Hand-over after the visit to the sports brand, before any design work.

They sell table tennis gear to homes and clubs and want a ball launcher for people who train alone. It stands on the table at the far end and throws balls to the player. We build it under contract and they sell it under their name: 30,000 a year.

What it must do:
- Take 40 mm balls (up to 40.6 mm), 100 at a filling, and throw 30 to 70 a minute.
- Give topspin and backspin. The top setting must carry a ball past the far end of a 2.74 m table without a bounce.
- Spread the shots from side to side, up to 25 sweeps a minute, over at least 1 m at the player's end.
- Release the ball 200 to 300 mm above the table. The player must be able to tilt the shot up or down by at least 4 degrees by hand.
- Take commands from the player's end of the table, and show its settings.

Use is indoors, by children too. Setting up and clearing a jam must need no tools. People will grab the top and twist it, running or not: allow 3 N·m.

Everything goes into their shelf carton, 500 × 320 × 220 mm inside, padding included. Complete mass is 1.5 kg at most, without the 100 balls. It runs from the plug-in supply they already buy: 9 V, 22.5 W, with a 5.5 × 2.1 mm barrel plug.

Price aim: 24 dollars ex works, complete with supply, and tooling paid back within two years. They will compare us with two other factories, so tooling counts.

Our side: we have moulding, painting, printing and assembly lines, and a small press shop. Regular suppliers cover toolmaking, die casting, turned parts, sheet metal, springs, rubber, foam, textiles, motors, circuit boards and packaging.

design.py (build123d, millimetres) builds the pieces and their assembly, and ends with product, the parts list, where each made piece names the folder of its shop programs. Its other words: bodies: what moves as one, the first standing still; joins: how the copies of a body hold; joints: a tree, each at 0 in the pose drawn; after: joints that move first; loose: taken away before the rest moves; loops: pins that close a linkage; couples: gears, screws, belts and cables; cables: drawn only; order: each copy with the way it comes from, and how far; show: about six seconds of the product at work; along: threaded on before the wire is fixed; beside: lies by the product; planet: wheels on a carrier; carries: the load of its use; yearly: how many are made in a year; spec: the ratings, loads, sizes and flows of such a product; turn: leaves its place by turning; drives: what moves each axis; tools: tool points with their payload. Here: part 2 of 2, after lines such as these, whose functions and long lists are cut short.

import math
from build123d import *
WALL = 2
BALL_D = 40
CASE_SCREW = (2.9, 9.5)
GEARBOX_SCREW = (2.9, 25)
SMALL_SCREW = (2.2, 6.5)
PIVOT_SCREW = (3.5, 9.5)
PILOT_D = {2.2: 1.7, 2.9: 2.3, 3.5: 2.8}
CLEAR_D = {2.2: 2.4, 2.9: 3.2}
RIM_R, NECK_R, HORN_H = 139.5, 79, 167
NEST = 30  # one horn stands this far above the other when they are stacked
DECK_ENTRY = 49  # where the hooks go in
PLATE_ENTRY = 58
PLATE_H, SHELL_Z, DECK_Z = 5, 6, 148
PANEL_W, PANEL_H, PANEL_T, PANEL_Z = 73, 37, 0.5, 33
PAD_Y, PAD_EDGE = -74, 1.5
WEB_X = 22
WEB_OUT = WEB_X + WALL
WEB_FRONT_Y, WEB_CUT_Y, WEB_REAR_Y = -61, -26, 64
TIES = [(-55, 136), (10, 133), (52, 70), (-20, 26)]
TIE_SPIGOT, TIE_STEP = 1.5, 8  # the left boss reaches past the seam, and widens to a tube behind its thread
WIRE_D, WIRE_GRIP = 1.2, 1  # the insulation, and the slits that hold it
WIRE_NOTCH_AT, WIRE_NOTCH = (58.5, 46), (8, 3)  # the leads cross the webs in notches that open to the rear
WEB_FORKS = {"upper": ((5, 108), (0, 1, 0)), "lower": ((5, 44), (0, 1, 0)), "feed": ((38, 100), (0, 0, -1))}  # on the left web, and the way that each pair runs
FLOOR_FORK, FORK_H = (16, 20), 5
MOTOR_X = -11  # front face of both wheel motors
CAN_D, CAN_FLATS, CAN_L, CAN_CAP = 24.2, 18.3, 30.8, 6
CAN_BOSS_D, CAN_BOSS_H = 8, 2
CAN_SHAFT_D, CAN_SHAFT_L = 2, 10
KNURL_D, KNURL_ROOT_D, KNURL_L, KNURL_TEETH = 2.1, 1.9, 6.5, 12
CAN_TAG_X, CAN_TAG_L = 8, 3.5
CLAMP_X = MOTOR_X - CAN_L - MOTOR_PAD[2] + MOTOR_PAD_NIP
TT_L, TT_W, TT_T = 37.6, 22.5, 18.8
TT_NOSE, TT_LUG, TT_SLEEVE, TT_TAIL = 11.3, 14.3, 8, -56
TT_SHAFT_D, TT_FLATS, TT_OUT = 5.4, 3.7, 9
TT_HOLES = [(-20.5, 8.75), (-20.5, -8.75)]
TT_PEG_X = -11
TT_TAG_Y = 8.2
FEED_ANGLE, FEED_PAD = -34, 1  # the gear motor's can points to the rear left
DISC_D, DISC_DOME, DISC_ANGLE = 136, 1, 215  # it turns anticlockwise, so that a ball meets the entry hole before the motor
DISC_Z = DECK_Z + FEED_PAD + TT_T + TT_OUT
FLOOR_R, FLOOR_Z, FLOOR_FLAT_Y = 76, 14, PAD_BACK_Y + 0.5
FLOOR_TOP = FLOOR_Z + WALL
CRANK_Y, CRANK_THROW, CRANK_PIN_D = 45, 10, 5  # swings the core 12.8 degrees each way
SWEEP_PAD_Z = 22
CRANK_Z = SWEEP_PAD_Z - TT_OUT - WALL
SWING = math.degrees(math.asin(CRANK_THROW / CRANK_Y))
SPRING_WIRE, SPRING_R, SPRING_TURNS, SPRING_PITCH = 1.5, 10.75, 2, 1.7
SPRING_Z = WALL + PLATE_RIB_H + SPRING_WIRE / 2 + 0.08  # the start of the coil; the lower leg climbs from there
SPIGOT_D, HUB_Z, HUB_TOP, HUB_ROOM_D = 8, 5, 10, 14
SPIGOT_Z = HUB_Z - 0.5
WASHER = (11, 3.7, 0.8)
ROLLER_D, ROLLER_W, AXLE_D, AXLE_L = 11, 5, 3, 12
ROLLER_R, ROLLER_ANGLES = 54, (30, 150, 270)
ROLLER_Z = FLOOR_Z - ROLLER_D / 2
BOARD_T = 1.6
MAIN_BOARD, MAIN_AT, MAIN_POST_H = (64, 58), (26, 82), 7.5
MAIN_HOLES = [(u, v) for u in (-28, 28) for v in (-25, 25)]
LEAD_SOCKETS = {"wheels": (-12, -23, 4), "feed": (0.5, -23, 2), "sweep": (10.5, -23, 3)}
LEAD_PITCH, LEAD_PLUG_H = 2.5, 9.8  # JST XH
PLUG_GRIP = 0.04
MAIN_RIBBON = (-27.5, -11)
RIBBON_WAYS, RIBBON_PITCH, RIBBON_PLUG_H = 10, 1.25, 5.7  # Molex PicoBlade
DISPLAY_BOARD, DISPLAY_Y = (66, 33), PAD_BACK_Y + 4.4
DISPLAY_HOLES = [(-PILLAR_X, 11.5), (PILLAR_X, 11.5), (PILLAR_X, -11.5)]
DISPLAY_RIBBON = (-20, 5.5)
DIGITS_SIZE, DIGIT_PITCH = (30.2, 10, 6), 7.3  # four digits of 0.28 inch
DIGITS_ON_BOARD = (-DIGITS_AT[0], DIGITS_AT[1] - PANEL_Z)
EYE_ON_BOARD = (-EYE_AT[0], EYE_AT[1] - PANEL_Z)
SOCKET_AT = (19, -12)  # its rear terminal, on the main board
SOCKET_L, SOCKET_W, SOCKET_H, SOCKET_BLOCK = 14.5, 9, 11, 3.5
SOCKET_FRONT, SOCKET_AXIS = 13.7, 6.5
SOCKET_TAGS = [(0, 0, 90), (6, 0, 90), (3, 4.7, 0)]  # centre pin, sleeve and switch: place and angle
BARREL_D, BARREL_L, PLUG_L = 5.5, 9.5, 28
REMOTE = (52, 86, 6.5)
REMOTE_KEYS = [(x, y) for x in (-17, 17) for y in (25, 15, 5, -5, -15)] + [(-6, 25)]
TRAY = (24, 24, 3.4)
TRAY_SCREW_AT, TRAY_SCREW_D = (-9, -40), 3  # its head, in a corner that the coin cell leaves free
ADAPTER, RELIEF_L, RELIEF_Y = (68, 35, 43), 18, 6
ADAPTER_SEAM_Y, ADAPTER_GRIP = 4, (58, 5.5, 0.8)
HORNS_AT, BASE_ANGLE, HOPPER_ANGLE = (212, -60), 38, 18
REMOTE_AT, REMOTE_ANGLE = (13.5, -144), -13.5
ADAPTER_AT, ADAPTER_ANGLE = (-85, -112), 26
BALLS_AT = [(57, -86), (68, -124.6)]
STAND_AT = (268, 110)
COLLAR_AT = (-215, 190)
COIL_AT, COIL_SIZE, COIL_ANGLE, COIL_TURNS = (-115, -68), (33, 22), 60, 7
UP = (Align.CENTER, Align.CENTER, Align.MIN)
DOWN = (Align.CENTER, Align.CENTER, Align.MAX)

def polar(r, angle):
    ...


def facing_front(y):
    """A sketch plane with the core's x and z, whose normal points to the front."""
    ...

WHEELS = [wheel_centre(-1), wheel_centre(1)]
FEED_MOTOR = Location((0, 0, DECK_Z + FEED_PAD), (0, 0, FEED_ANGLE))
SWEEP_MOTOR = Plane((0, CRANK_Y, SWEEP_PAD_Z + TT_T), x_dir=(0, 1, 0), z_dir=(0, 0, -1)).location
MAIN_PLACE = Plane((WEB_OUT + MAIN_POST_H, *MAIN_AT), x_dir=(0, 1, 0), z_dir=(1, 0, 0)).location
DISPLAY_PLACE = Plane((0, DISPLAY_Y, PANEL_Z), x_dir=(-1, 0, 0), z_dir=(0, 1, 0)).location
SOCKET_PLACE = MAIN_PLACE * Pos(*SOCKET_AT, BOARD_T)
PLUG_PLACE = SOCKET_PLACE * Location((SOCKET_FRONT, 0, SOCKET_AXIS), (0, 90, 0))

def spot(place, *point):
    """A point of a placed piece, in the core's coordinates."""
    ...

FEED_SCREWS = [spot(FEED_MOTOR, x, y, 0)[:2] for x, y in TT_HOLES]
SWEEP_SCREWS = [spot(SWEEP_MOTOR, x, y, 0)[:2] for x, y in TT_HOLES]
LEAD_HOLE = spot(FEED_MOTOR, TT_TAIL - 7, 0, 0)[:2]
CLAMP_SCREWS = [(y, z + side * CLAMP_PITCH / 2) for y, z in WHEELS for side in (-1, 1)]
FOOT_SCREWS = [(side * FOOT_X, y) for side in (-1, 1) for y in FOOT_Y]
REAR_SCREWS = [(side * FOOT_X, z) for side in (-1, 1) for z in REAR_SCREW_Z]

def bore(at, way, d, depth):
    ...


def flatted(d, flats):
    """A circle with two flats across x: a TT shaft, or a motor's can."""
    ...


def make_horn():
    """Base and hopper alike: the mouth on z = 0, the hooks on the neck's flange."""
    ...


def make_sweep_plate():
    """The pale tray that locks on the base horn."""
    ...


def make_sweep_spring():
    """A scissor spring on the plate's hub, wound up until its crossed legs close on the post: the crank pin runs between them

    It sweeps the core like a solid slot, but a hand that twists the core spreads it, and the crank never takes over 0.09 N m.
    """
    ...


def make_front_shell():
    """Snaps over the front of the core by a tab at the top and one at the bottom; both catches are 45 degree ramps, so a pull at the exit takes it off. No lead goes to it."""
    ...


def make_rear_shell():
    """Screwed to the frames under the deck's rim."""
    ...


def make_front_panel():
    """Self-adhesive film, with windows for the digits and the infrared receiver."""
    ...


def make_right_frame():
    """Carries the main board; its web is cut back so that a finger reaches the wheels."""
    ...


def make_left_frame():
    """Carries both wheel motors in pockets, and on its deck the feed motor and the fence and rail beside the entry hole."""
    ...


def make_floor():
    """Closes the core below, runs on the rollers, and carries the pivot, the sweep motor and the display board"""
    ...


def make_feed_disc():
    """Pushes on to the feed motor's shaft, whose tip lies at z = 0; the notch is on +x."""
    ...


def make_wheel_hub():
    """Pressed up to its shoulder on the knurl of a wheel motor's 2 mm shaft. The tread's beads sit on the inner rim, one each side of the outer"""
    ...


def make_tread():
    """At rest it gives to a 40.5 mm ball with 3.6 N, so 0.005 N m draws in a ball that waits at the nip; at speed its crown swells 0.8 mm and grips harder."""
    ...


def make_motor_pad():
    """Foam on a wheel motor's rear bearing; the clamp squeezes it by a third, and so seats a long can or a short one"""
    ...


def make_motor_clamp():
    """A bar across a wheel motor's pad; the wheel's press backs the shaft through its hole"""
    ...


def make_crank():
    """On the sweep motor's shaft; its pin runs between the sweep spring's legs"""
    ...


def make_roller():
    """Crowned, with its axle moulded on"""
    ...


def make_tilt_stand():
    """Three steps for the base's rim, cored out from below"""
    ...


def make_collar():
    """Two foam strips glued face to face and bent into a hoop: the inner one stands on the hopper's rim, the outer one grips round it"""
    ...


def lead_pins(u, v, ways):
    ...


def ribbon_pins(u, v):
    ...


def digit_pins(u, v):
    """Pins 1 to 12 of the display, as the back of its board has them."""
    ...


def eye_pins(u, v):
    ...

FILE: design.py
def bare_board(size, holes, slots=()):
    with BuildPart(mode=Mode.PRIVATE) as board:
        with BuildSketch():
            RectangleRounded(*size, 1.5)
            for d, centres in holes:
                with Locations(*centres):
                    Circle(d / 2, mode=Mode.SUBTRACT)
            for u, v, angle in slots:
                with Locations((u, v)):
                    SlotOverall(3, 1, rotation=angle, mode=Mode.SUBTRACT)
        extrude(amount=BOARD_T)
    return board.part


def make_main_board():
    leads = [pin for at in LEAD_SOCKETS.values() for pin in lead_pins(*at)]
    slots = [(SOCKET_AT[0] + u, SOCKET_AT[1] + v, angle) for u, v, angle in SOCKET_TAGS]
    return bare_board(MAIN_BOARD, [(CLEAR_D[CASE_SCREW[0]], MAIN_HOLES), (1, leads), (0.5, ribbon_pins(*MAIN_RIBBON))], slots)


def make_display_board():
    legs = digit_pins(*DIGITS_ON_BOARD) + eye_pins(*EYE_ON_BOARD)
    return bare_board(DISPLAY_BOARD, [(CLEAR_D[SMALL_SCREW[0]], DISPLAY_HOLES), (0.8, legs), (0.5, ribbon_pins(*DISPLAY_RIBBON))])


# Bought parts


def make_screw(d, length):
    """Pan-head tapping screw with a cross recess."""
    head, high = 0.95 * d, 0.83 * d
    with BuildPart() as screw:
        with BuildSketch(Plane.XZ):
            with BuildLine():
                Polyline((0.62 * d, high), (0, high), (0, -length), (0.1 * d, -length), (d / 2, 0.8 * d - length), (d / 2, 0), (head, 0), (head, 0.48 * d))
                TangentArc((head, 0.48 * d), (0.62 * d, high), tangent=(0, 1))
            make_face()
        revolve(axis=Axis.Z)
        with Locations((0, 0, high)):
            for angle in (0, 90):
                Box(d, 0.22 * d, 0.45 * d, rotation=(0, 0, angle), align=DOWN, mode=Mode.SUBTRACT)
    return screw.part


def make_pivot_washer():
    outer, inner, thick = WASHER
    with BuildPart() as washer:
        Cylinder(outer / 2, thick, align=UP)
        Hole(inner / 2)
    return washer.part


def make_gearbox():
    with BuildPart() as box:
        with Locations((TT_NOSE - TT_L / 2, 0, 0)):
            Box(TT_L, TT_W, TT_T, align=UP)
        fillet(box.edges().filter_by(Axis.Z).group_by(Axis.X)[-1], 5)
        fillet(box.edges().filter_by(Axis.Z).group_by(Axis.X)[0], 1.5)
        chamfer(box.faces().sort_by(Axis.Z)[-1].edges() + box.faces().sort_by(Axis.Z)[0].edges(), 0.5)
        with BuildSketch(Plane.YZ.offset(TT_NOSE - TT_L)):  # sleeve round the can
            with Locations((0, TT_T / 2)):
                add(flatted(TT_W - 0.4, TT_T - 1.4), rotation=90)
        extrude(amount=-TT_SLEEVE)
        with BuildSketch(Plane.XY.offset(TT_T / 2)):  # front lug
            with Locations((TT_LUG - 3, 0)):
                SlotCenterToCenter(6, 5.4)
            with Locations((TT_LUG, 0)):
                Circle(1.5, mode=Mode.SUBTRACT)
        extrude(amount=1.5, both=True)
        with Locations((0, 0, TT_T)):
            Cylinder(4.5, 0.8)  # ring round the shaft
        with Locations((TT_PEG_X, 0, 0)):
            Cylinder(2, 2, align=DOWN)  # locating peg
        with Locations(*TT_HOLES):
            Hole(1.5)
        Hole(TT_SHAFT_D / 2 + 0.1)
    return box.part


def make_gear_motor_can():
    start, end = TT_NOSE - TT_L - TT_SLEEVE, TT_TAIL + 2
    with BuildPart() as can:
        with BuildSketch(Plane.YZ.offset(start)):
            with Locations((0, TT_T / 2)):
                add(flatted(20.2, 15.1), rotation=90)
        extrude(amount=end - start)
        with Locations(Plane((end, 0, TT_T / 2), z_dir=(-1, 0, 0))):
            Cylinder(3, 2, align=UP)  # rear bearing
        with Locations(*[(end, side * TT_TAG_Y, TT_T / 2) for side in (-1, 1)]):
            Box(3, 0.4, 2.2, align=(Align.MAX, Align.CENTER, Align.CENTER))  # solder tags
    return can.part


def make_gear_motor_shaft():
    with BuildPart() as shaft:
        extrude(flatted(TT_SHAFT_D, TT_FLATS), TT_T + TT_OUT)
        with Locations((0, 0, TT_T / 2)):
            Cylinder(TT_SHAFT_D / 2, TT_T - 1)  # round in its bearings
        bore((0, 0, TT_T + TT_OUT), (0, 0, -1), PILOT_D[SMALL_SCREW[0]], 7)
    return shaft.part


def make_wheel_motor():
    with BuildPart() as motor:
        extrude(Rot(0, 0, 90) * flatted(CAN_D, CAN_FLATS), CAN_CAP - CAN_L)
        fillet(motor.faces().sort_by(Axis.Z)[-1].edges(), 0.9)
        extrude(Pos(0, 0, -CAN_L) * Rot(0, 0, 90) * flatted(CAN_D - 1, CAN_FLATS - 1), CAN_CAP)  # end cap
        Cylinder(CAN_BOSS_D / 2, CAN_BOSS_H, align=UP)
        Cylinder(CAN_SHAFT_D / 2 + 0.02, 2 * CAN_BOSS_H + 2, mode=Mode.SUBTRACT)
        with Locations((0, 0, -CAN_L)):
            Cylinder(CAN_BOSS_D / 2, CAN_TAG_L / 2, align=DOWN)  # rear bearing
        with Locations((-CAN_TAG_X, 0, -CAN_L), (CAN_TAG_X, 0, -CAN_L)):
            Box(0.4, 2.4, CAN_TAG_L, align=DOWN)  # terminals
    return motor.part


def make_wheel_motor_shaft():
    with BuildPart() as shaft:
        with Locations((0, 0, CAN_SHAFT_L - KNURL_L)):
            Cylinder(CAN_SHAFT_D / 2, CAN_SHAFT_L - KNURL_L + CAN_BOSS_H + 0.9, align=DOWN)
        with BuildSketch(Plane.XY.offset(CAN_SHAFT_L)):
            Polygon(*[polar((KNURL_ROOT_D if k % 2 else KNURL_D) / 2, 180 * k / KNURL_TEETH) for k in range(2 * KNURL_TEETH)], align=None)
        extrude(amount=-KNURL_L)
    return shaft.part


def header(size, wall, pins, pin_d):
    """A shrouded board socket on z = 0, with a slot that keys its plug."""
    with BuildPart(mode=Mode.PRIVATE) as socket:
        Box(*size, align=UP)
        with Locations((0, 0, 1)):
            Box(size[0] - 2 * wall, size[1] - 2 * wall, size[2], align=UP, mode=Mode.SUBTRACT)
            with Locations((0, -size[1] / 2)):
                Box(1.4, 2 * wall + 0.2, size[2], align=UP, mode=Mode.SUBTRACT)
        with Locations(*pins):
            Cylinder(pin_d / 2, BOARD_T + 1.2, align=DOWN)
    return socket.part


def housing(size, wall, height):
    """The plug that wedges in such a socket."""
    with BuildPart(mode=Mode.PRIVATE) as plug:
        with Locations((0, 0, 1)):
            Box(size[0] - 2 * wall + PLUG_GRIP, size[1] - 2 * wall + PLUG_GRIP, height - 1, align=UP)
            with Locations((0, wall / 2 - size[1] / 2)):
                Box(1.2, wall, height - 1, align=UP)
        with Locations((0, 0, height)):
            Box(size[0], size[1] - wall, 0.8, align=DOWN)  # finger grip
    return plug.part


RIBBON_SHROUD = ((3.2, (RIBBON_WAYS - 1) * RIBBON_PITCH + 3, 4.2), 0.5)


def lead_shroud(ways):
    return ((ways - 1) * LEAD_PITCH + 4.9, 5.8, 7), 0.8


def make_lead_socket(ways):
    return header(*lead_shroud(ways), lead_pins(0, 0, ways), 0.9)


def make_lead_plug(ways):
    return housing(*lead_shroud(ways), LEAD_PLUG_H)


def make_ribbon_socket():
    return header(*RIBBON_SHROUD, ribbon_pins(0, 0), 0.4)


def make_ribbon_plug():
    return housing(*RIBBON_SHROUD, RIBBON_PLUG_H)


def make_display():
    """Its back on z = 0, its face toward +z."""
    with BuildPart() as display:
        Box(*DIGITS_SIZE, align=UP)
        add(make_display_segments(), mode=Mode.SUBTRACT)
        with Locations(*digit_pins(0, 0)):
            Cylinder(0.25, BOARD_T + 1.2, align=DOWN)
    return display.part


def make_display_segments():
    """The pale resin that pots the display and fills its light wells."""
    wide, high, bar = 3.8, 3.4, 0.6
    with BuildPart() as segments:
        with BuildSketch(Plane.XY.offset(DIGITS_SIZE[2] + 0.05)):
            with GridLocations(DIGIT_PITCH, 0, 4, 1):
                with GridLocations(0, high, 1, 3):
                    Rectangle(wide - bar - 0.3, bar)
                with GridLocations(wide, high, 2, 2):
                    Rectangle(bar, high - bar)
                with Locations((wide / 2 + 1.2, -high)):
                    Circle(0.4)
        extrude(amount=-2)
        with Locations((0, 0, 1)):
            Box(DIGITS_SIZE[0] - 1, DIGITS_SIZE[1] - 1, DIGITS_SIZE[2] - 2.9, align=UP)
    return segments.part


def make_receiver():
    """Lies on its back, its legs bent through the board."""
    with BuildPart() as receiver:
        Box(5, 7, 2.8, align=UP)
        with Locations((0, 0, 2.8)):
            Sphere(2)
        for x, y in eye_pins(0, 0):
            with Locations((x * 0.85, (y + 3) / 2, 1.2)):
                Box(1.2 if x else 0.5, y - 2.5, 0.3)
            with Locations((x, y, 1.3)):
                Cylinder(0.25, BOARD_T + 2.5, align=DOWN)
    return receiver.part


def make_power_socket():
    mouth = Plane((SOCKET_FRONT, 0, SOCKET_AXIS), z_dir=(-1, 0, 0))
    with BuildPart() as socket:
        with Locations((SOCKET_FRONT, 0, 0)):
            Box(SOCKET_BLOCK, SOCKET_W, SOCKET_H, align=(Align.MAX, Align.CENTER, Align.MIN))
            Box(SOCKET_L, SOCKET_W, SOCKET_AXIS, align=(Align.MAX, Align.CENTER, Align.MIN))
        with Locations(mouth):
            Cylinder(4, SOCKET_L, align=UP)
            Cylinder(BARREL_D / 2, BARREL_L, align=UP, mode=Mode.SUBTRACT)  # as the sleeve's spring closes it
        with Locations(mouth.offset(1)):
            Cylinder(1, BARREL_L - 1, align=UP)  # centre pin
        for x, y, angle in SOCKET_TAGS:
            with Locations((x, y, 0)):
                Box(2.4, 0.6, 7, rotation=(0, 0, angle))
    return socket.part


def make_power_plug():
    with BuildPart() as plug:
        with BuildSketch(Plane.XZ):
            Polygon((1.05, -BARREL_L), (BARREL_D / 2, -BARREL_L), (BARREL_D / 2, 0), (4.5, 0), (4.5, PLUG_L - 10), (2.2, PLUG_L), (0, PLUG_L), (0, 0), (1.05, 0), align=None)
        revolve(axis=Axis.Z)
    return plug.part


def make_adapter():
    """Lies on its side, the rating plate toward -y and the cord's relief toward -x."""
    length, depth, height = ADAPTER
    with BuildPart() as case:
        Box(*ADAPTER, align=UP)
        fillet(case.edges().filter_by(Axis.Y), 4)
        fillet(case.edges().group_by(Axis.Y)[0] + case.edges().group_by(Axis.Y)[-1], 2.5)
        with BuildSketch(facing_front(ADAPTER_SEAM_Y)):  # seam of the two halves
            with Locations((0, height / 2)):
                Rectangle(length + 2, height + 2)
                RectangleRounded(length - 1, height - 1, 3.5, mode=Mode.SUBTRACT)
        extrude(amount=0.4, both=True, mode=Mode.SUBTRACT)
        long, wide, deep = ADAPTER_GRIP
        for z in (0, height - deep):  # finger grips, lens-shaped, behind the seam
            with BuildSketch(Plane.XY.offset(z)):
                with BuildLine():
                    lens = SagittaArc((2 - long / 2, ADAPTER_SEAM_Y), (2 + long / 2, ADAPTER_SEAM_Y), wide)
                    Line(lens @ 0, lens @ 1)
                make_face()
            extrude(amount=deep, dir=(0, 0, 1), mode=Mode.SUBTRACT)
        with BuildSketch(facing_front(-depth / 2)):  # recess of the rating plate
            with Locations((2, height / 2)):
                RectangleRounded(length - 16, height - 12, 2)
        extrude(amount=-0.4, mode=Mode.SUBTRACT)
        with Locations(Plane((1 - length / 2, RELIEF_Y, height / 2), z_dir=(-1, 0, 0))):
            Cone(4, 2.6, RELIEF_L + 1, align=UP)
            for k in range(5):
                with Locations((0, 0, 3.9 * k)):
                    Cylinder(6 - 0.5 * k, 2.8, align=UP)
                    if k:  # the slots between the rings are bridged, by turns upright and across
                        Box(2, 11.6 - k, 1.2, rotation=(0, 0, 90 * k), align=DOWN)
    return case.part


def make_adapter_blades():
    """NEMA 1-15."""
    with BuildPart() as blades:
        for side in (-1, 1):
            with BuildSketch(Plane.XY.offset(ADAPTER[2] / 2 + side * 6.35)):
                with Locations((20, ADAPTER[1] / 2)):
                    Rectangle(6.35, 16, align=(Align.CENTER, Align.MIN))
                    with Locations((0, 12)):
                        Circle(1.5, mode=Mode.SUBTRACT)
            extrude(amount=0.75, both=True)
    return blades.part


def make_remote():
    width, length, thick = REMOTE
    with BuildPart() as case:
        with BuildSketch():
            RectangleRounded(width, length, 4)
        extrude(amount=thick)
        fillet(case.edges().group_by(Axis.Z)[0], 1)
        with BuildSketch(Plane.XY.offset(thick)):
            RectangleRounded(width - 2, length - 2, 3)
        extrude(amount=-0.4, mode=Mode.SUBTRACT)
        with Locations((0, -length / 2, 1)):
            Box(TRAY[0] + 0.6, TRAY[1], TRAY[2] + 0.3, align=(Align.CENTER, Align.MIN, Align.MIN), mode=Mode.SUBTRACT)
        bore((*TRAY_SCREW_AT, 0), (0, 0, 1), TRAY_SCREW_D + 0.4, 1)
    return case.part


def make_remote_tray():
    """Holds the coin cell. Its screw, drawn with it, locks it by the head in the back of the case; once that is out, a finger nail draws it at the two slits."""
    with BuildPart() as tray:
        with Locations((0, -REMOTE[1] / 2, 1)):
            Box(*TRAY, align=(Align.CENTER, Align.MIN, Align.MIN))
            with Locations((7, 0, 0), (10, 0, 0)):
                Box(1.2, 2, TRAY[2], align=(Align.CENTER, Align.MIN, Align.MIN), mode=Mode.SUBTRACT)
        with Locations((*TRAY_SCREW_AT, 1)):
            Cylinder(TRAY_SCREW_D / 2, 0.9, align=DOWN)
        with Locations((*TRAY_SCREW_AT, 0.1)):
            for angle in (0, 90):
                Box(2, 0.5, 0.5, rotation=(0, 0, angle), align=UP, mode=Mode.SUBTRACT)
    return tray.part


def make_remote_face():
    with BuildPart() as face:
        with BuildSketch(Plane.XY.offset(REMOTE[2])):
            RectangleRounded(REMOTE[0] - 2.2, REMOTE[1] - 2.2, 2.9)
        extrude(amount=-0.4)
    return face.part


def make_remote_key():
    with BuildPart() as key:
        Cylinder(4.2, 0.7, align=UP)
        fillet(key.edges().group_by(Axis.Z)[-1], 0.6)
    return key.part


def make_ball():
    with BuildPart() as ball:
        Sphere(BALL_D / 2)
        Sphere(BALL_D / 2 - 0.5, mode=Mode.SUBTRACT)
    return ball.part


def screwed(at, way):
    """The place of a screw whose head bears at this point and whose tip points this way."""
    return Plane(at, z_dir=-Vector(way)).location


CAN_PLACES = [Plane.YZ.location * Pos(y, z, MOTOR_X) for y, z in WHEELS]
WHEEL_PLACES = [Plane.YZ.location * Pos(y, z, 0) for y, z in WHEELS]
ROLLER_PLACES = [Plane((*polar(ROLLER_R, a), ROLLER_Z), z_dir=(*polar(1, a), 0)).location for a in ROLLER_ANGLES]
LEAD_PLACES = {name: MAIN_PLACE * Pos(u, v, BOARD_T) for name, (u, v, _) in LEAD_SOCKETS.items()}
LEAD_WAYS = {name: ways for name, (_, _, ways) in LEAD_SOCKETS.items()}
RIBBON_PLACES = [MAIN_PLACE * Pos(*MAIN_RIBBON, BOARD_T), DISPLAY_PLACE * Pos(*DISPLAY_RIBBON, BOARD_T)]
DIGITS_PLACE = DISPLAY_PLACE * Location((*DIGITS_ON_BOARD, 0), (0, 180, 0))
REMOTE_PLACE = Location((*REMOTE_AT, 0), (0, 0, REMOTE_ANGLE))
ADAPTER_PLACE = Location((*ADAPTER_AT, 0), (0, 0, ADAPTER_ANGLE))

if __name__ == "__main__":
    horn, hub, tread, clamp, roller, ball = make_horn(), make_wheel_hub(), make_tread(), make_motor_clamp(), make_roller(), make_ball()
    gearbox, can, shaft, motor, spindle = make_gearbox(), make_gear_motor_can(), make_gear_motor_shaft(), make_wheel_motor(), make_wheel_motor_shaft()
    screw, long_screw, small_screw = make_screw(*CASE_SCREW), make_screw(*GEARBOX_SCREW), make_screw(*SMALL_SCREW)
    pad, ribbon_socket, ribbon_plug, key = make_motor_pad(), make_ribbon_socket(), make_ribbon_plug(), make_remote_key()
    washer_z = SPIGOT_Z - WASHER[2]
    assembly = Compound(children=[
        Location((*HORNS_AT, 0), (0, 0, BASE_ANGLE)) * horn,  # Base horn-1
        Location((*HORNS_AT, NEST), (0, 0, HOPPER_ANGLE)) * horn,  # Hopper horn-1
        Location() * make_sweep_plate(),  # Sweep plate-1
        Location() * make_floor(),  # Floor-1
        Location() * make_left_frame(),  # Left frame-1
        Location() * make_right_frame(),  # Right frame-1
        Location() * make_rear_shell(),  # Rear shell-1
        Location() * make_front_shell(),  # Front shell-1
        Location((0, PAD_Y + PANEL_T, PANEL_Z), (90, 0, 0)) * make_front_panel(),  # Front panel-1
        *[place * roller for place in ROLLER_PLACES],  # Roller
        Location((0, 0, SPRING_Z), (0, 0, 90)) * make_sweep_spring(),  # Sweep spring-1
        Location((0, 0, washer_z)) * make_pivot_washer(),  # Pivot washer-1
        screwed((0, 0, washer_z), (0, 0, 1)) * make_screw(*PIVOT_SCREW),  # Pivot screw-1
        SWEEP_MOTOR * gearbox,  # Sweep gearbox-1
        SWEEP_MOTOR * can,  # Sweep motor-1
        SWEEP_MOTOR * shaft,  # Sweep shaft-1
        Location((0, CRANK_Y, CRANK_Z), (0, 0, 90)) * make_crank(),  # Crank-1
        screwed((0, CRANK_Y, CRANK_Z), (0, 0, 1)) * small_screw,  # Crank screw-1
        FEED_MOTOR * gearbox,  # Feed gearbox-1
        FEED_MOTOR * can,  # Feed motor-1
        Location((0, 0, DECK_Z + FEED_PAD), (0, 0, DISC_ANGLE)) * shaft,  # Feed shaft-1
        Location((0, 0, DISC_Z), (0, 0, DISC_ANGLE)) * make_feed_disc(),  # Feed disc-1
        *[screwed((x, y, SWEEP_PAD_Z + TT_T), (0, 0, -1)) * long_screw for x, y in SWEEP_SCREWS],  # Gearbox screw
        *[screwed((x, y, DECK_Z + FEED_PAD + TT_T), (0, 0, -1)) * long_screw for x, y in FEED_SCREWS],  # Gearbox screw
        *[place * motor for place in CAN_PLACES],  # Wheel motor
        *[place * spindle for place in CAN_PLACES],  # Wheel motor shaft
        *[place * hub for place in WHEEL_PLACES],  # Wheel hub
        *[place * tread for place in WHEEL_PLACES],  # Tread
        *[place * Location((0, 0, -CAN_L), (0, 180, 0)) * pad for place in CAN_PLACES],  # Motor pad
        *[place * Location((0, 0, CLAMP_X), (0, 180, 0)) * clamp for place in WHEEL_PLACES],  # Motor clamp
        *[screwed((CLAMP_X - WALL, y, z), (1, 0, 0)) * screw for y, z in CLAMP_SCREWS],  # Clamp screw
        *[screwed((TIE_SPIGOT + WALL, y, z), (-1, 0, 0)) * screw for y, z in TIES],  # Frame screw
        *[screwed((x, y, FLOOR_Z), (0, 0, 1)) * screw for x, y in FOOT_SCREWS],  # Floor screw
        *[screwed((x, WEB_REAR_Y + WALL, z), (0, -1, 0)) * screw for x, z in REAR_SCREWS],  # Shell screw
        MAIN_PLACE * make_main_board(),  # Main board-1
        *[MAIN_PLACE * Pos(u, v, BOARD_T) * screw for u, v in MAIN_HOLES],  # Board screw
        LEAD_PLACES["wheels"] * make_lead_socket(LEAD_WAYS["wheels"]),  # Wheel lead socket-1
        LEAD_PLACES["wheels"] * make_lead_plug(LEAD_WAYS["wheels"]),  # Wheel lead plug-1
        LEAD_PLACES["feed"] * make_lead_socket(LEAD_WAYS["feed"]),  # Feed lead socket-1
        LEAD_PLACES["feed"] * make_lead_plug(LEAD_WAYS["feed"]),  # Feed lead plug-1
        LEAD_PLACES["sweep"] * make_lead_socket(LEAD_WAYS["sweep"]),  # Sweep lead socket-1
        LEAD_PLACES["sweep"] * make_lead_plug(LEAD_WAYS["sweep"]),  # Sweep lead plug-1
        DISPLAY_PLACE * make_display_board(),  # Display board-1
        *[screwed(spot(DISPLAY_PLACE, u, v, 0), (0, 1, 0)) * small_screw for u, v in DISPLAY_HOLES],  # Display screw
        DIGITS_PLACE * make_display(),  # Display-1
        DIGITS_PLACE * make_display_segments(),  # Display segments-1
        DISPLAY_PLACE * Location((*EYE_ON_BOARD, 0), (0, 180, 0)) * make_receiver(),  # Infrared receiver-1
        *[place * ribbon_socket for place in RIBBON_PLACES],  # Ribbon socket
        *[place * ribbon_plug for place in RIBBON_PLACES],  # Ribbon plug
        SOCKET_PLACE * make_power_socket(),  # Power socket-1
        PLUG_PLACE * make_power_plug(),  # Power plug-1
        ADAPTER_PLACE * make_adapter(),  # Adapter-1
        ADAPTER_PLACE * make_adapter_blades(),  # Adapter blades-1
        REMOTE_PLACE * make_remote(),  # Remote-1
        REMOTE_PLACE * make_remote_tray(),  # Remote tray-1
        REMOTE_PLACE * make_remote_face(),  # Remote face-1
        *[REMOTE_PLACE * Pos(x, y, REMOTE[2]) * key for x, y in REMOTE_KEYS],  # Remote key
        *[Location((x, y, BALL_D / 2)) * ball for x, y in BALLS_AT],  # Ball
        Location((*STAND_AT, 0)) * make_tilt_stand(),  # Tilt stand-1
        Location((*COLLAR_AT, 0)) * make_collar(),  # Collar-1
    ])


def copies(name, count):
    return [f"{name}-{k + 1}" for k in range(count)]


def put(names, way, travel):
    return {"put": [names] if isinstance(names, str) else names, "from": list(way), "travel": travel}


def made(folder, material, finish, **more):
    return {"folder": folder, "material": material, "finish": finish, **more}


def bought(name, material, finish, grams, **more):
    return {"bought": name, "material": material, "finish": finish, "grams": grams, **more}


def tapping(screw):
    return {"bought": "TAPPING {}x{}".format(*screw), "finish": "zinc steel"}


def hinge(name, on, at, axis):
    return {"name": name, "type": "hinge", "on": on, "moves": name, "at": list(at), "axis": list(axis)}


def on_core(*points):
    return [["core", list(p[:3]), list(p[3])] if len(p) > 3 else ["core", list(p)] for p in points]


def lead_pair(socket, pins, tags, heading, route, lane):
    """A red and a black wire from a motor's tags: along the route, through the right web's notch in their own lane, and up to their plug on the main board."""
    y, z = lane_at(lane)
    ends = lead_pins(0, 0, LEAD_WAYS[socket])
    pair = []
    for side, pin, tag, colour in zip((-1, 1), pins, tags, ("red", "black")):
        plug = spot(LEAD_PLACES[socket], *ends[pin], LEAD_PLUG_H)
        run = [*route, (WEB_X - 2, y, z, RIGHT), (WEB_OUT + 2, y, z, RIGHT), (38, y - 9, z + 1.5 - WIRE_D * lane, FRONT)]
        way = [(*(Vector(at) + Vector(ABOVE if abs(to[0]) > 0.5 else RIGHT) * side * WIRE_D / 2), to) for *at, to in run]
        pair.append({"d": WIRE_D, "finish": f"{colour} plastic", "through": on_core((*tag, heading), *way, (plug[0] + 6, plug[1], plug[2] - 6, ABOVE), (*plug, LEFT))})
    return pair


def lane_at(lane):
    """Four pairs lie side by side in a web's notch, lane 0 at the front."""
    return WIRE_NOTCH_AT[0] + (lane - 1.5) * WIRE_D, WIRE_NOTCH_AT[1]


def over_left_web(name, lane):
    """Through a pair's fork on the left web, and into that web's notch."""
    (y, z), along = WEB_FORKS[name]
    fork = Vector(-WEB_OUT - WALL, y, z)
    y, z = lane_at(lane)
    return [(*(fork - Vector(along) * 3), along), (*(fork + Vector(along) * 3), along), (-WEB_OUT - 10, y - 9, z + 2 * lane, (0, 1, -0.4 * lane)),
            (-WEB_OUT - 2, y, z, RIGHT), (2 - WEB_X, y, z, RIGHT)]


def ribbon():
    """Ten ways, from behind the digits to the main board; its slack lies in a loop right of the exit."""
    loop = [((30, -51, 42), (1, 0.2, 0.3)), ((38, -46, 46), (0, 1, 0.35)), ((32, -42, 51), (-1, 0.3, 0.5)),
            ((26, -37, 56), (0, 1, 0.4)), ((38, -30, 62), (1, 0.3, 0.3)), ((52, -12, 69), (0, 1, 0.2))]
    ways = []
    for _, v in ribbon_pins(0, 0):
        end, start = (spot(place, 0, v, RIBBON_PLUG_H) for place in RIBBON_PLACES)
        way = [(x, y, z + v, heading) for (x, y, z), heading in loop]
        ways.append({"d": 1, "finish": "#b9b7c9 plastic", "through": on_core((*start, REAR), *way, (*end, LEFT))})
    return ways


def adapter_cord():
    """From the adapter's relief, through its hank, and round the back of the core to the plug."""
    start = spot(ADAPTER_PLACE, -ADAPTER[0] / 2 - RELIEF_L, RELIEF_Y, ADAPTER[2] / 2)
    points = [(start, (*polar(-1, ADAPTER_ANGLE), 0)), ((-150, -129, 19), (-0.5, 0.8, -0.1)), ((-148, -104, 26), (0.3, 0.9, 0.2))]
    hank = Location((*COIL_AT, 0), (0, 0, COIL_ANGLE))
    for k in range(4 * COIL_TURNS - 2):
        turn, angle = k / 4, 90 - 90 * k
        swell = 4 * math.cos(2.4 * turn) + 2 * math.sin(1.1 * k)
        u, v = polar(1, angle)
        z = 24 - 22 * k / (4 * COIL_TURNS) + 3 * u * (1 - turn / COIL_TURNS)
        heading = Vector(spot(hank, v, -u, 0)) - hank.position
        points.append((spot(hank, u * (COIL_SIZE[0] + swell), v * (COIL_SIZE[1] + swell), z), tuple(heading)))
    points += [((-87, -22, 1.3), (0.2, 1, 0)), ((-76, 40, 1.3), (0.4, 0.9, 0)), ((10, 190, 1.3), (0.6, 0.8, 0)), ((95, 200, 1.3), (0.5, -0.9, 0))]
    through = [["base", list(p), list(d)] for p, d in points] + on_core((*spot(PLUG_PLACE, 0, 0, PLUG_L), FRONT))
    return {"d": 2.4, "finish": "black rubber", "through": through}


LEFT, RIGHT, FRONT, REAR, ABOVE, BELOW = (-1, 0, 0), (1, 0, 0), (0, -1, 0), (0, 1, 0), (0, 0, 1), (0, 0, -1)
TT_TAGS = [(TT_TAIL - 1, side * TT_TAG_Y, TT_T / 2) for side in (-1, 1)]
LOWER_TAGS, UPPER_TAGS = ([spot(place, side * CAN_TAG_X, 0, -CAN_L - CAN_TAG_L) for side in (-1, 1)] for place in CAN_PLACES)

# Setting up is done by hand: the hopper is lifted off the base, turned over and lowered on the deck, then the core is carried on to the base.
HORNS = Vector(*HORNS_AT, 0)
FLIP_LINE = Vector(*polar(1, (HOPPER_ANGLE + DECK_ENTRY + 90) / 2), 0)
HOPPER_RISE = 200
HOPPER_LIFT = Vector(0, 0, HOPPER_RISE) - FLIP_LINE * HORNS.dot(FLIP_LINE)
FLIP_AT = HORNS / 2 + Vector(0, 0, (NEST + HORN_H + DECK_Z - HOPPER_RISE) / 2)
CORE_SWING = BASE_ANGLE - PLATE_ENTRY
SWING_AT = HORNS / 2 + Vector(ABOVE).cross(HORNS / 2) / math.tan(math.radians(CORE_SWING / 2))

GREY_PAINT, DARK, BLACK, PALE = "#4b4a4d paint", "#3c3b3f plastic", "black plastic", "#e4e1e4 plastic"
FEED_UNIT = "TT gear motor with sleeved can, 120:1, 6 V, 100 rpm"
SWEEP_UNIT = "TT gear motor with sleeved can, 220:1, 6 V, 55 rpm"
WHEEL_UNIT = "small brushed DC motor 280 with knurled shaft, 9 V, 9500 rpm"
ADAPTER_UNIT = "plug-in power supply 100-240 V to 9 V, 2.5 A, 22.5 W"
REMOTE_UNIT = "infrared card remote, 11 keys, 38 kHz, with its cell in a tray that is screwed shut"
DISPLAY_UNIT = "LED display, 4 digits of 0.28 inch, common cathode"
LEAD_NAMES = {"wheels": "Wheel lead", "feed": "Feed lead", "sweep": "Sweep lead"}
LEAD_SOCKET_COPIES, LEAD_PLUG_COPIES = ([f"{name} {half}-1" for name in LEAD_NAMES.values()] for half in ("socket", "plug"))

product = {
    "name": "Table tennis robot",
    "yearly": 30000,
    "pieces": {
        "Base horn": made("horn", "ABS", GREY_PAINT, inside=BLACK),
        "Hopper horn": made("horn", "ABS", GREY_PAINT, inside=PALE),
        "Sweep plate": made("sweep_plate", "ABS", PALE),
        "Floor": made("floor", "ABS", BLACK),
        "Left frame": made("left_frame", "ABS", DARK),
        "Right frame": made("right_frame", "ABS", DARK),
        "Rear shell": made("rear_shell", "ABS", GREY_PAINT, inside=BLACK),
        "Front shell": made("front_shell", "ABS", GREY_PAINT, inside=BLACK),
        "Front panel": made("front_panel", "PC", "#232325 plastic"),
        "Feed disc": made("feed_disc", "ABS", "#66656a plastic"),
        "Wheel hub": made("wheel_hub", "PA6", BLACK),
        "Tread": made("tread", "rubber NR", "#2f6088 rubber"),
        "Motor clamp": made("motor_clamp", "ABS", BLACK),
        "Motor pad": made("motor_pad", "foam", "black rubber"),
        "Sweep spring": made("sweep_spring", "spring steel", "blackened steel", flexible=True),
        "Crank": made("crank", "acetal (POM)", "white plastic"),
        "Roller": made("roller", "acetal (POM)", "white plastic"),
        "Tilt stand": made("tilt_stand", "ABS", DARK),
        "Collar": made("collar", "foam", "black rubber"),
        "Main board": made("main_board", "FR4", "green plastic"),
        "Display board": made("display_board", "FR4", "green plastic"),
        "Feed gearbox": bought(FEED_UNIT, "abs", "yellow plastic", 11),
        "Feed motor": bought(FEED_UNIT, "zinc steel", "zinc steel", 17),
        "Feed shaft": bought(FEED_UNIT, "nylon", "white plastic", 0.8),
        "Sweep gearbox": bought(SWEEP_UNIT, "abs", "yellow plastic", 11),
        "Sweep motor": bought(SWEEP_UNIT, "zinc steel", "zinc steel", 17),
        "Sweep shaft": bought(SWEEP_UNIT, "nylon", "white plastic", 0.8),
        "Wheel motor": bought(WHEEL_UNIT, "steel", "zinc steel", 41.5),
        "Wheel motor shaft": bought(WHEEL_UNIT, "steel", "steel", 0.3),
        **{name: tapping(CASE_SCREW) for name in ("Clamp screw", "Frame screw", "Floor screw", "Shell screw", "Board screw")},
        "Gearbox screw": tapping(GEARBOX_SCREW),
        "Crank screw": tapping(SMALL_SCREW),
        "Display screw": tapping(SMALL_SCREW),
        "Pivot screw": tapping(PIVOT_SCREW),
        "Pivot washer": bought("large washer ISO7093 M3.5, 11 x 0.8", "zinc steel", "zinc steel", 0.5),
        **{f"{LEAD_NAMES[name]} socket": bought(f"JST XH header B{ways}B-XH-A, {ways} ways, 3 A", "pa66", "white plastic", 0.15 * ways) for name, ways in LEAD_WAYS.items()},
        **{f"{LEAD_NAMES[name]} plug": bought(f"JST XH plug XHP-{ways} with crimp contacts, 3 A", "pa66", "white plastic", 0.15 * ways) for name, ways in LEAD_WAYS.items()},
        "Ribbon socket": bought("Molex PicoBlade board connector 53047, 10 ways, 1 A", "pa66", "white plastic", 0.3),

        "Ribbon plug": bought("Molex PicoBlade cable connector 51021 with crimp contacts, 10 ways, 1 A", "pa66", "white plastic", 0.3),
        "Display": bought(DISPLAY_UNIT, "epoxy", "#55545a plastic", 1.4),
        "Display segments": bought(DISPLAY_UNIT, "epoxy", "#c9c4c6 plastic", 1.1),
        "Infrared receiver": bought("infrared receiver TSOP38238, 38 kHz, 5 V", "epoxy", BLACK, 0.3),
        "Power socket": bought("DC barrel socket DC-005 for the board, 5.5 x 2.1, 24 V 3 A", "pa6, glass-filled", BLACK, 1.5),
        "Power plug": bought("DC barrel plug 5.5 x 2.1, moulded on the adapter's cord", "pvc", BLACK, 4),
        "Adapter": bought(ADAPTER_UNIT, "abs", "#2a2b30 plastic", 100),
        "Adapter blades": bought(ADAPTER_UNIT, "brass, nickel plated", "nickel", 2.3),
        "Remote": bought(REMOTE_UNIT, "abs", DARK, 16),
        "Remote tray": bought(REMOTE_UNIT, "abs", DARK, 3.5),
        "Remote face": bought(REMOTE_UNIT, "pet", "white plastic", 1.5),
        "Remote key": bought(REMOTE_UNIT, "pet", BLACK, 0.05),
        "Ball": bought("table tennis ball, 40 mm", "abs", "#ffae3c plastic", 2.7),
    },
    "bodies": {
        "base": ["Base horn-1"],
        "plate": ["Sweep plate-1", "Sweep spring-1"],
        "core": ["Floor-1", "Left frame-1", "Right frame-1", "Rear shell-1", "Front shell-1", "Front panel-1", "Pivot washer-1", "Pivot screw-1",
                 "Sweep gearbox-1", "Sweep motor-1", "Feed gearbox-1", "Feed motor-1", *copies("Gearbox screw", 4), *copies("Wheel motor", 2), *copies("Motor pad", 2), *copies("Motor clamp", 2),
                 *copies("Clamp screw", 4), *copies("Frame screw", 4), *copies("Floor screw", 4), *copies("Shell screw", 4), "Main board-1", *copies("Board screw", 4),
                 *LEAD_SOCKET_COPIES, *LEAD_PLUG_COPIES, "Display board-1", *copies("Display screw", 3), "Display-1", "Display segments-1", "Infrared receiver-1",
                 *copies("Ribbon socket", 2), *copies("Ribbon plug", 2), "Power socket-1", "Power plug-1"],
        "hopper": ["Hopper horn-1"],
        "crank": ["Sweep shaft-1", "Crank-1", "Crank screw-1"],
        "feed": ["Feed shaft-1", "Feed disc-1"],
        "lower wheel": ["Wheel motor shaft-1", "Wheel hub-1", "Tread-1"],
        "upper wheel": ["Wheel motor shaft-2", "Wheel hub-2", "Tread-2"],
        **{f"roller {k}": [f"Roller-{k}"] for k in (1, 2, 3)},
    },
    "joins": [
        *[[name, "Front shell-1", "snap"] for name in ("Left frame-1", "Right frame-1", "Floor-1")], ["Front panel-1", "Front shell-1", "glue"],
        ["Sweep spring-1", "Sweep plate-1", "clamp"],  # its legs pinch the post
        ["Feed disc-1", "Feed shaft-1", "press"], ["Crank-1", "Sweep shaft-1", "press"],
        *[[f"Wheel hub-{k}", f"Wheel motor shaft-{k}", "press"] for k in (1, 2)],
        *[[f"Wheel motor-{k}", "Left frame-1", "press"] for k in (1, 2)],
        *[[f"Tread-{k}", f"Wheel hub-{k}", "glue"] for k in (1, 2)],
        *[[name, "Main board-1", "solder"] for name in (*LEAD_SOCKET_COPIES, "Ribbon socket-1", "Power socket-1")],
        *[[name, "Display board-1", "solder"] for name in ("Ribbon socket-2", "Display-1", "Infrared receiver-1")],
        # Plugs are held by their spring contacts and friction locks, and pull out by hand
        ["Power plug-1", "Power socket-1", "press"],
        *[[plug, socket, "press"] for plug, socket in zip(LEAD_PLUG_COPIES, LEAD_SOCKET_COPIES)],
        *[[f"Ribbon plug-{k}", f"Ribbon socket-{k}", "press"] for k in (1, 2)],
    ],
    "joints": [
        {"name": "carry core", "type": "turn-slide", "on": "base", "moves": "plate", "at": list(SWING_AT), "axis": list(ABOVE), "loose": True,
         "range": {"slide": [0, HORN_H + 25], "turn": [CORE_SWING, 0]}, "after": {"carry core.slide": HORN_H + 25}},
        {"name": "carry hopper", "type": "turn-slide", "on": "core", "moves": "hopper", "at": list(FLIP_AT), "axis": list(HOPPER_LIFT.normalized()), "about": list(FLIP_LINE), "loose": True,
         "range": {"slide": [0, HOPPER_RISE + 60], "turn": [-180, 0]}, "after": {"carry hopper.slide": HOPPER_RISE + 60}},
        {"name": "sweep", "type": "hinge", "on": "plate", "moves": "core", "at": [0, 0, HUB_Z], "axis": list(ABOVE), "range": [-SWING, SWING]},
        hinge("crank", "core", (0, CRANK_Y, SWEEP_PAD_Z), ABOVE),
        hinge("lower wheel", "core", (MOTOR_X, *WHEELS[0]), RIGHT),
        hinge("upper wheel", "core", (MOTOR_X, *WHEELS[1]), LEFT),
        hinge("feed", "core", (0, 0, DECK_Z + FEED_PAD), ABOVE),
        *[hinge(f"roller {k + 1}", "plate", (*polar(ROLLER_R, a), ROLLER_Z), (*polar(1, a), 0)) for k, a in enumerate(ROLLER_ANGLES)],
    ],
    "loops": [{"between": ["plate", "crank"], "type": "slot", "at": [0, CRANK_Y + CRANK_THROW, SPRING_Z + SPRING_PITCH], "axis": list(ABOVE), "along": list(REAR)}],
    # The rollers sit in the standing plate and the flat floor rolls over them
    "couples": [{"follows": f"roller {k}", "drive": "sweep", "between": [f"Roller-{k}", "Floor-1"], "friction": True, "planet": True, "ratio": -2 * ROLLER_R / ROLLER_D} for k in (1, 2, 3)],
    "drives": [
        {"joint": "crank", "by": ["Sweep gearbox-1", "Sweep shaft-1"], "rated": 0.06, "peak": 0.25, "speed": 150},  # 25 sweeps a minute
        {"joint": "lower wheel", "by": ["Wheel motor-1", "Wheel motor shaft-1"], "rated": 0.002, "peak": 0.008, "speed": 48000},  # 8000 rpm, 14.7 m/s at the rim; the peak is at the driver's 1.15 A
        {"joint": "upper wheel", "by": ["Wheel motor-2", "Wheel motor shaft-2"], "rated": 0.002, "peak": 0.008, "speed": 48000},
        {"joint": "feed", "by": ["Feed gearbox-1", "Feed shaft-1"], "rated": 0.05, "peak": 0.17, "speed": 420},  # 30 to 70 balls a minute
    ],
    "tools": [{"on": "Feed disc-1", "at": [0, 0, DISC_Z + WALL], "payload_kg": 0.27}],  # 100 balls
    "carries": [{"on": ["Feed disc-1"], "newtons": 2.7}],
    # 9 V, 2.5 A (1.1 A in play, 2.4 A as the wheels start): adapter, cord, socket J1 on the main board, resettable fuse F1, diode D1 against wrong polarity
    #   upper and lower wheel motor, 0.3 A running: bridges U3 and U4, each held to 1.15 A by its shunt, J2, lead pairs round the webs
    #     they start first and alone, with 0.3 s at full current, which throws out a waiting ball
    #     while feed and sweep run, U1 lowers the reference of U3 and U4, which holds each wheel to 0.8 A
    #   feed motor, 0.45 A running: bridge U5, PWM to two thirds (6 V), held to 1 A, J3, lead pair through the deck and round the webs
    #     U1 drives both inputs of U5 (slow decay) and raises the duty with the shunt's current, making up 80% of the winding's drop,
    #     so the disc holds its speed under a full hopper and has its peak torque at the slowest setting too
    #   sweep motor, 0.25 A running: bridge U6, PWM at 20 kHz to 85% (6 V, as this bridge coasts between pulses), held to 1 A, J4, lead pair round the right web
    #   U1 reads all four shunts during the pulses, so it sees a stall at any setting: a stalled wheel stops feed and sweep at once,
    #     a stalled feed disc backs off 30 degrees and tries again, three times, and any motor that stays stalled for 0.5 s is switched off
    # 5 V, 0.1 A from U2: controller U1; through J5 and the ribbon, the digits with their shift register and the infrared receiver
    # The remote runs on its own coin cell and has no leads.
    # No brakes, encoders or stop button: the remote's pause and power keys stop the feed and then the wheels, and the bridges' pull-downs keep all off after a power cut.
    "cables": [
        adapter_cord(),
        *lead_pair("wheels", (0, 1), LOWER_TAGS, LEFT, [(-55, -24, 42, REAR), (-40, -12, 44, (0.9, 0.4, 0)), *over_left_web("lower", 0)], 0),
        *lead_pair("wheels", (2, 3), UPPER_TAGS, LEFT, [(-55, -17, 113, REAR), (-40, -9, 110, (0.9, 0.3, -0.1)), *over_left_web("upper", 1)], 1),
        *lead_pair("feed", (0, 1), [spot(FEED_MOTOR, *tag) for tag in TT_TAGS], (*polar(-1, FEED_ANGLE), 0),
                   [(*LEAD_HOLE, DECK_Z + 3, BELOW), (*LEAD_HOLE, DECK_Z - 6, BELOW), *over_left_web("feed", 2)], 2),
        *lead_pair("sweep", (0, 2), [spot(SWEEP_MOTOR, *tag) for tag in TT_TAGS], ABOVE,
                   [(9, -5, 46, (0.6, 0.8, 0)), (16, 4, 32, (0, 0.3, -1)), *[(FLOOR_FORK[0], FLOOR_FORK[1] + end, FLOOR_TOP + WALL, REAR) for end in (-3, 3)], (14, 58, 34, (-0.1, 0.4, 1))], 3),
        *ribbon(),
    ],
    "order": [
        {"group": "wheel 1", "steps": [put("Wheel hub-1", LEFT, 20), put("Tread-1", RIGHT, 20)]},
        {"group": "wheel 2", "steps": [put("Wheel hub-2", LEFT, 20), put("Tread-2", RIGHT, 20)]},
        {"group": "controller", "steps": [put("Main board-1", RIGHT, 20), put([*LEAD_SOCKET_COPIES, "Ribbon socket-1", "Power socket-1"], RIGHT, 15)]},
        {"group": "readout", "steps": [put("Display board-1", REAR, 20), put(["Display-1", "Display segments-1"], FRONT, 15), put("Infrared receiver-1", FRONT, 15),
                                       put("Ribbon socket-2", REAR, 15), put("Ribbon plug-2", REAR, 15)]},
        {"group": "sweep drive", "steps": [put("Floor-1", BELOW, 20), put(["Sweep gearbox-1", "Sweep motor-1", "Sweep shaft-1"], ABOVE, 35), put(["Gearbox screw-1", "Gearbox screw-2"], ABOVE, 35),
                                           put("Crank-1", BELOW, 25), put("Crank screw-1", BELOW, 20)]},
        {"group": "turntable", "steps": [put("Sweep plate-1", BELOW, 20), put(copies("Roller", 3), ABOVE, 15), put("Sweep spring-1", ABOVE, 15)]},
        {"group": "core", "steps": [
            put("Left frame-1", LEFT, 20),
            put(["Wheel motor-1", "Wheel motor shaft-1"], LEFT, 85), put(["Wheel motor-2", "Wheel motor shaft-2"], LEFT, 85),
            put(copies("Motor pad", 2), LEFT, 45), put(copies("Motor clamp", 2), LEFT, 45), put(copies("Clamp screw", 4), LEFT, 50),
            put("@wheel 1", RIGHT, 30), put("@wheel 2", RIGHT, 30),
            put("Right frame-1", RIGHT, 40), put(copies("Frame screw", 4), RIGHT, 90),
            put("@controller", RIGHT, 60), put(copies("Board screw", 4), RIGHT, 60),
            put("@sweep drive", BELOW, 50), put(copies("Floor screw", 4), BELOW, 25),
            put("@turntable", BELOW, 20), put("Pivot washer-1", BELOW, 10), put("Pivot screw-1", BELOW, 20),
            put(["Feed gearbox-1", "Feed motor-1", "Feed shaft-1"], ABOVE, 15), put(["Gearbox screw-3", "Gearbox screw-4"], ABOVE, 40),
            put("@readout", FRONT, 30), put(copies("Display screw", 3), FRONT, 25),
            put([*LEAD_PLUG_COPIES, "Ribbon plug-1"], RIGHT, 50),  # once the leads are laid in their forks and notches; neither shell carries any
            put("Rear shell-1", REAR, 90), put(copies("Shell screw", 4), REAR, 30),
            put("Feed disc-1", ABOVE, 20)]},
        put("@core", ABOVE, 180),
        {"group": "front", "steps": [put("Front shell-1", FRONT, 20), put("Front panel-1", FRONT, 15)]},
        put("@front", FRONT, 85),
        put("Base horn-1", RIGHT, 200),  # packed nested; the user twists them on
        put("Hopper horn-1", ABOVE, 170),
        put("Power plug-1", REAR, 30),
        put("Ball-1", FRONT, 140), put("Ball-2", FRONT, 100),
        put(["Adapter-1", "Adapter blades-1"], ABOVE, 50),
        put(["Remote-1", "Remote tray-1", "Remote face-1", *copies("Remote key", len(REMOTE_KEYS))], ABOVE, 50),
        put("Tilt stand-1", REAR, 60),
        put("Collar-1", ABOVE, 60),
    ],
    "show": [
        {"move": {"carry hopper.slide": HOPPER_RISE + 60}, "seconds": 0.4},
        {"move": {"carry hopper.turn": -180}, "seconds": 0.5},
        {"move": {"carry hopper.slide": HOPPER_LIFT.length}, "seconds": 0.3},
        {"move": {"carry core.slide": HORN_H + 25}, "seconds": 0.3},
        {"move": {"carry core.turn": CORE_SWING}, "seconds": 0.3},
        {"move": {"carry core.slide": HORN_H}, "seconds": 0.2},
        {"move": {"lower wheel": 720, "upper wheel": 1440}, "seconds": 0.5, "steady": True},
        {"move": {"lower wheel": 6480, "upper wheel": 12960, "feed": 1440, "crank": 540}, "seconds": 4, "steady": True},
    ],
    "beside": ["Adapter-1", "Adapter blades-1", "Remote-1", "Remote tray-1", "Remote face-1", *copies("Remote key", len(REMOTE_KEYS)), "Ball-1", "Ball-2", "Tilt stand-1", "Collar-1"],
    "spec": {
        "grams": 1330,
        "volts": 9, "watts": 22.5,  # the adapter's rating
    },
}
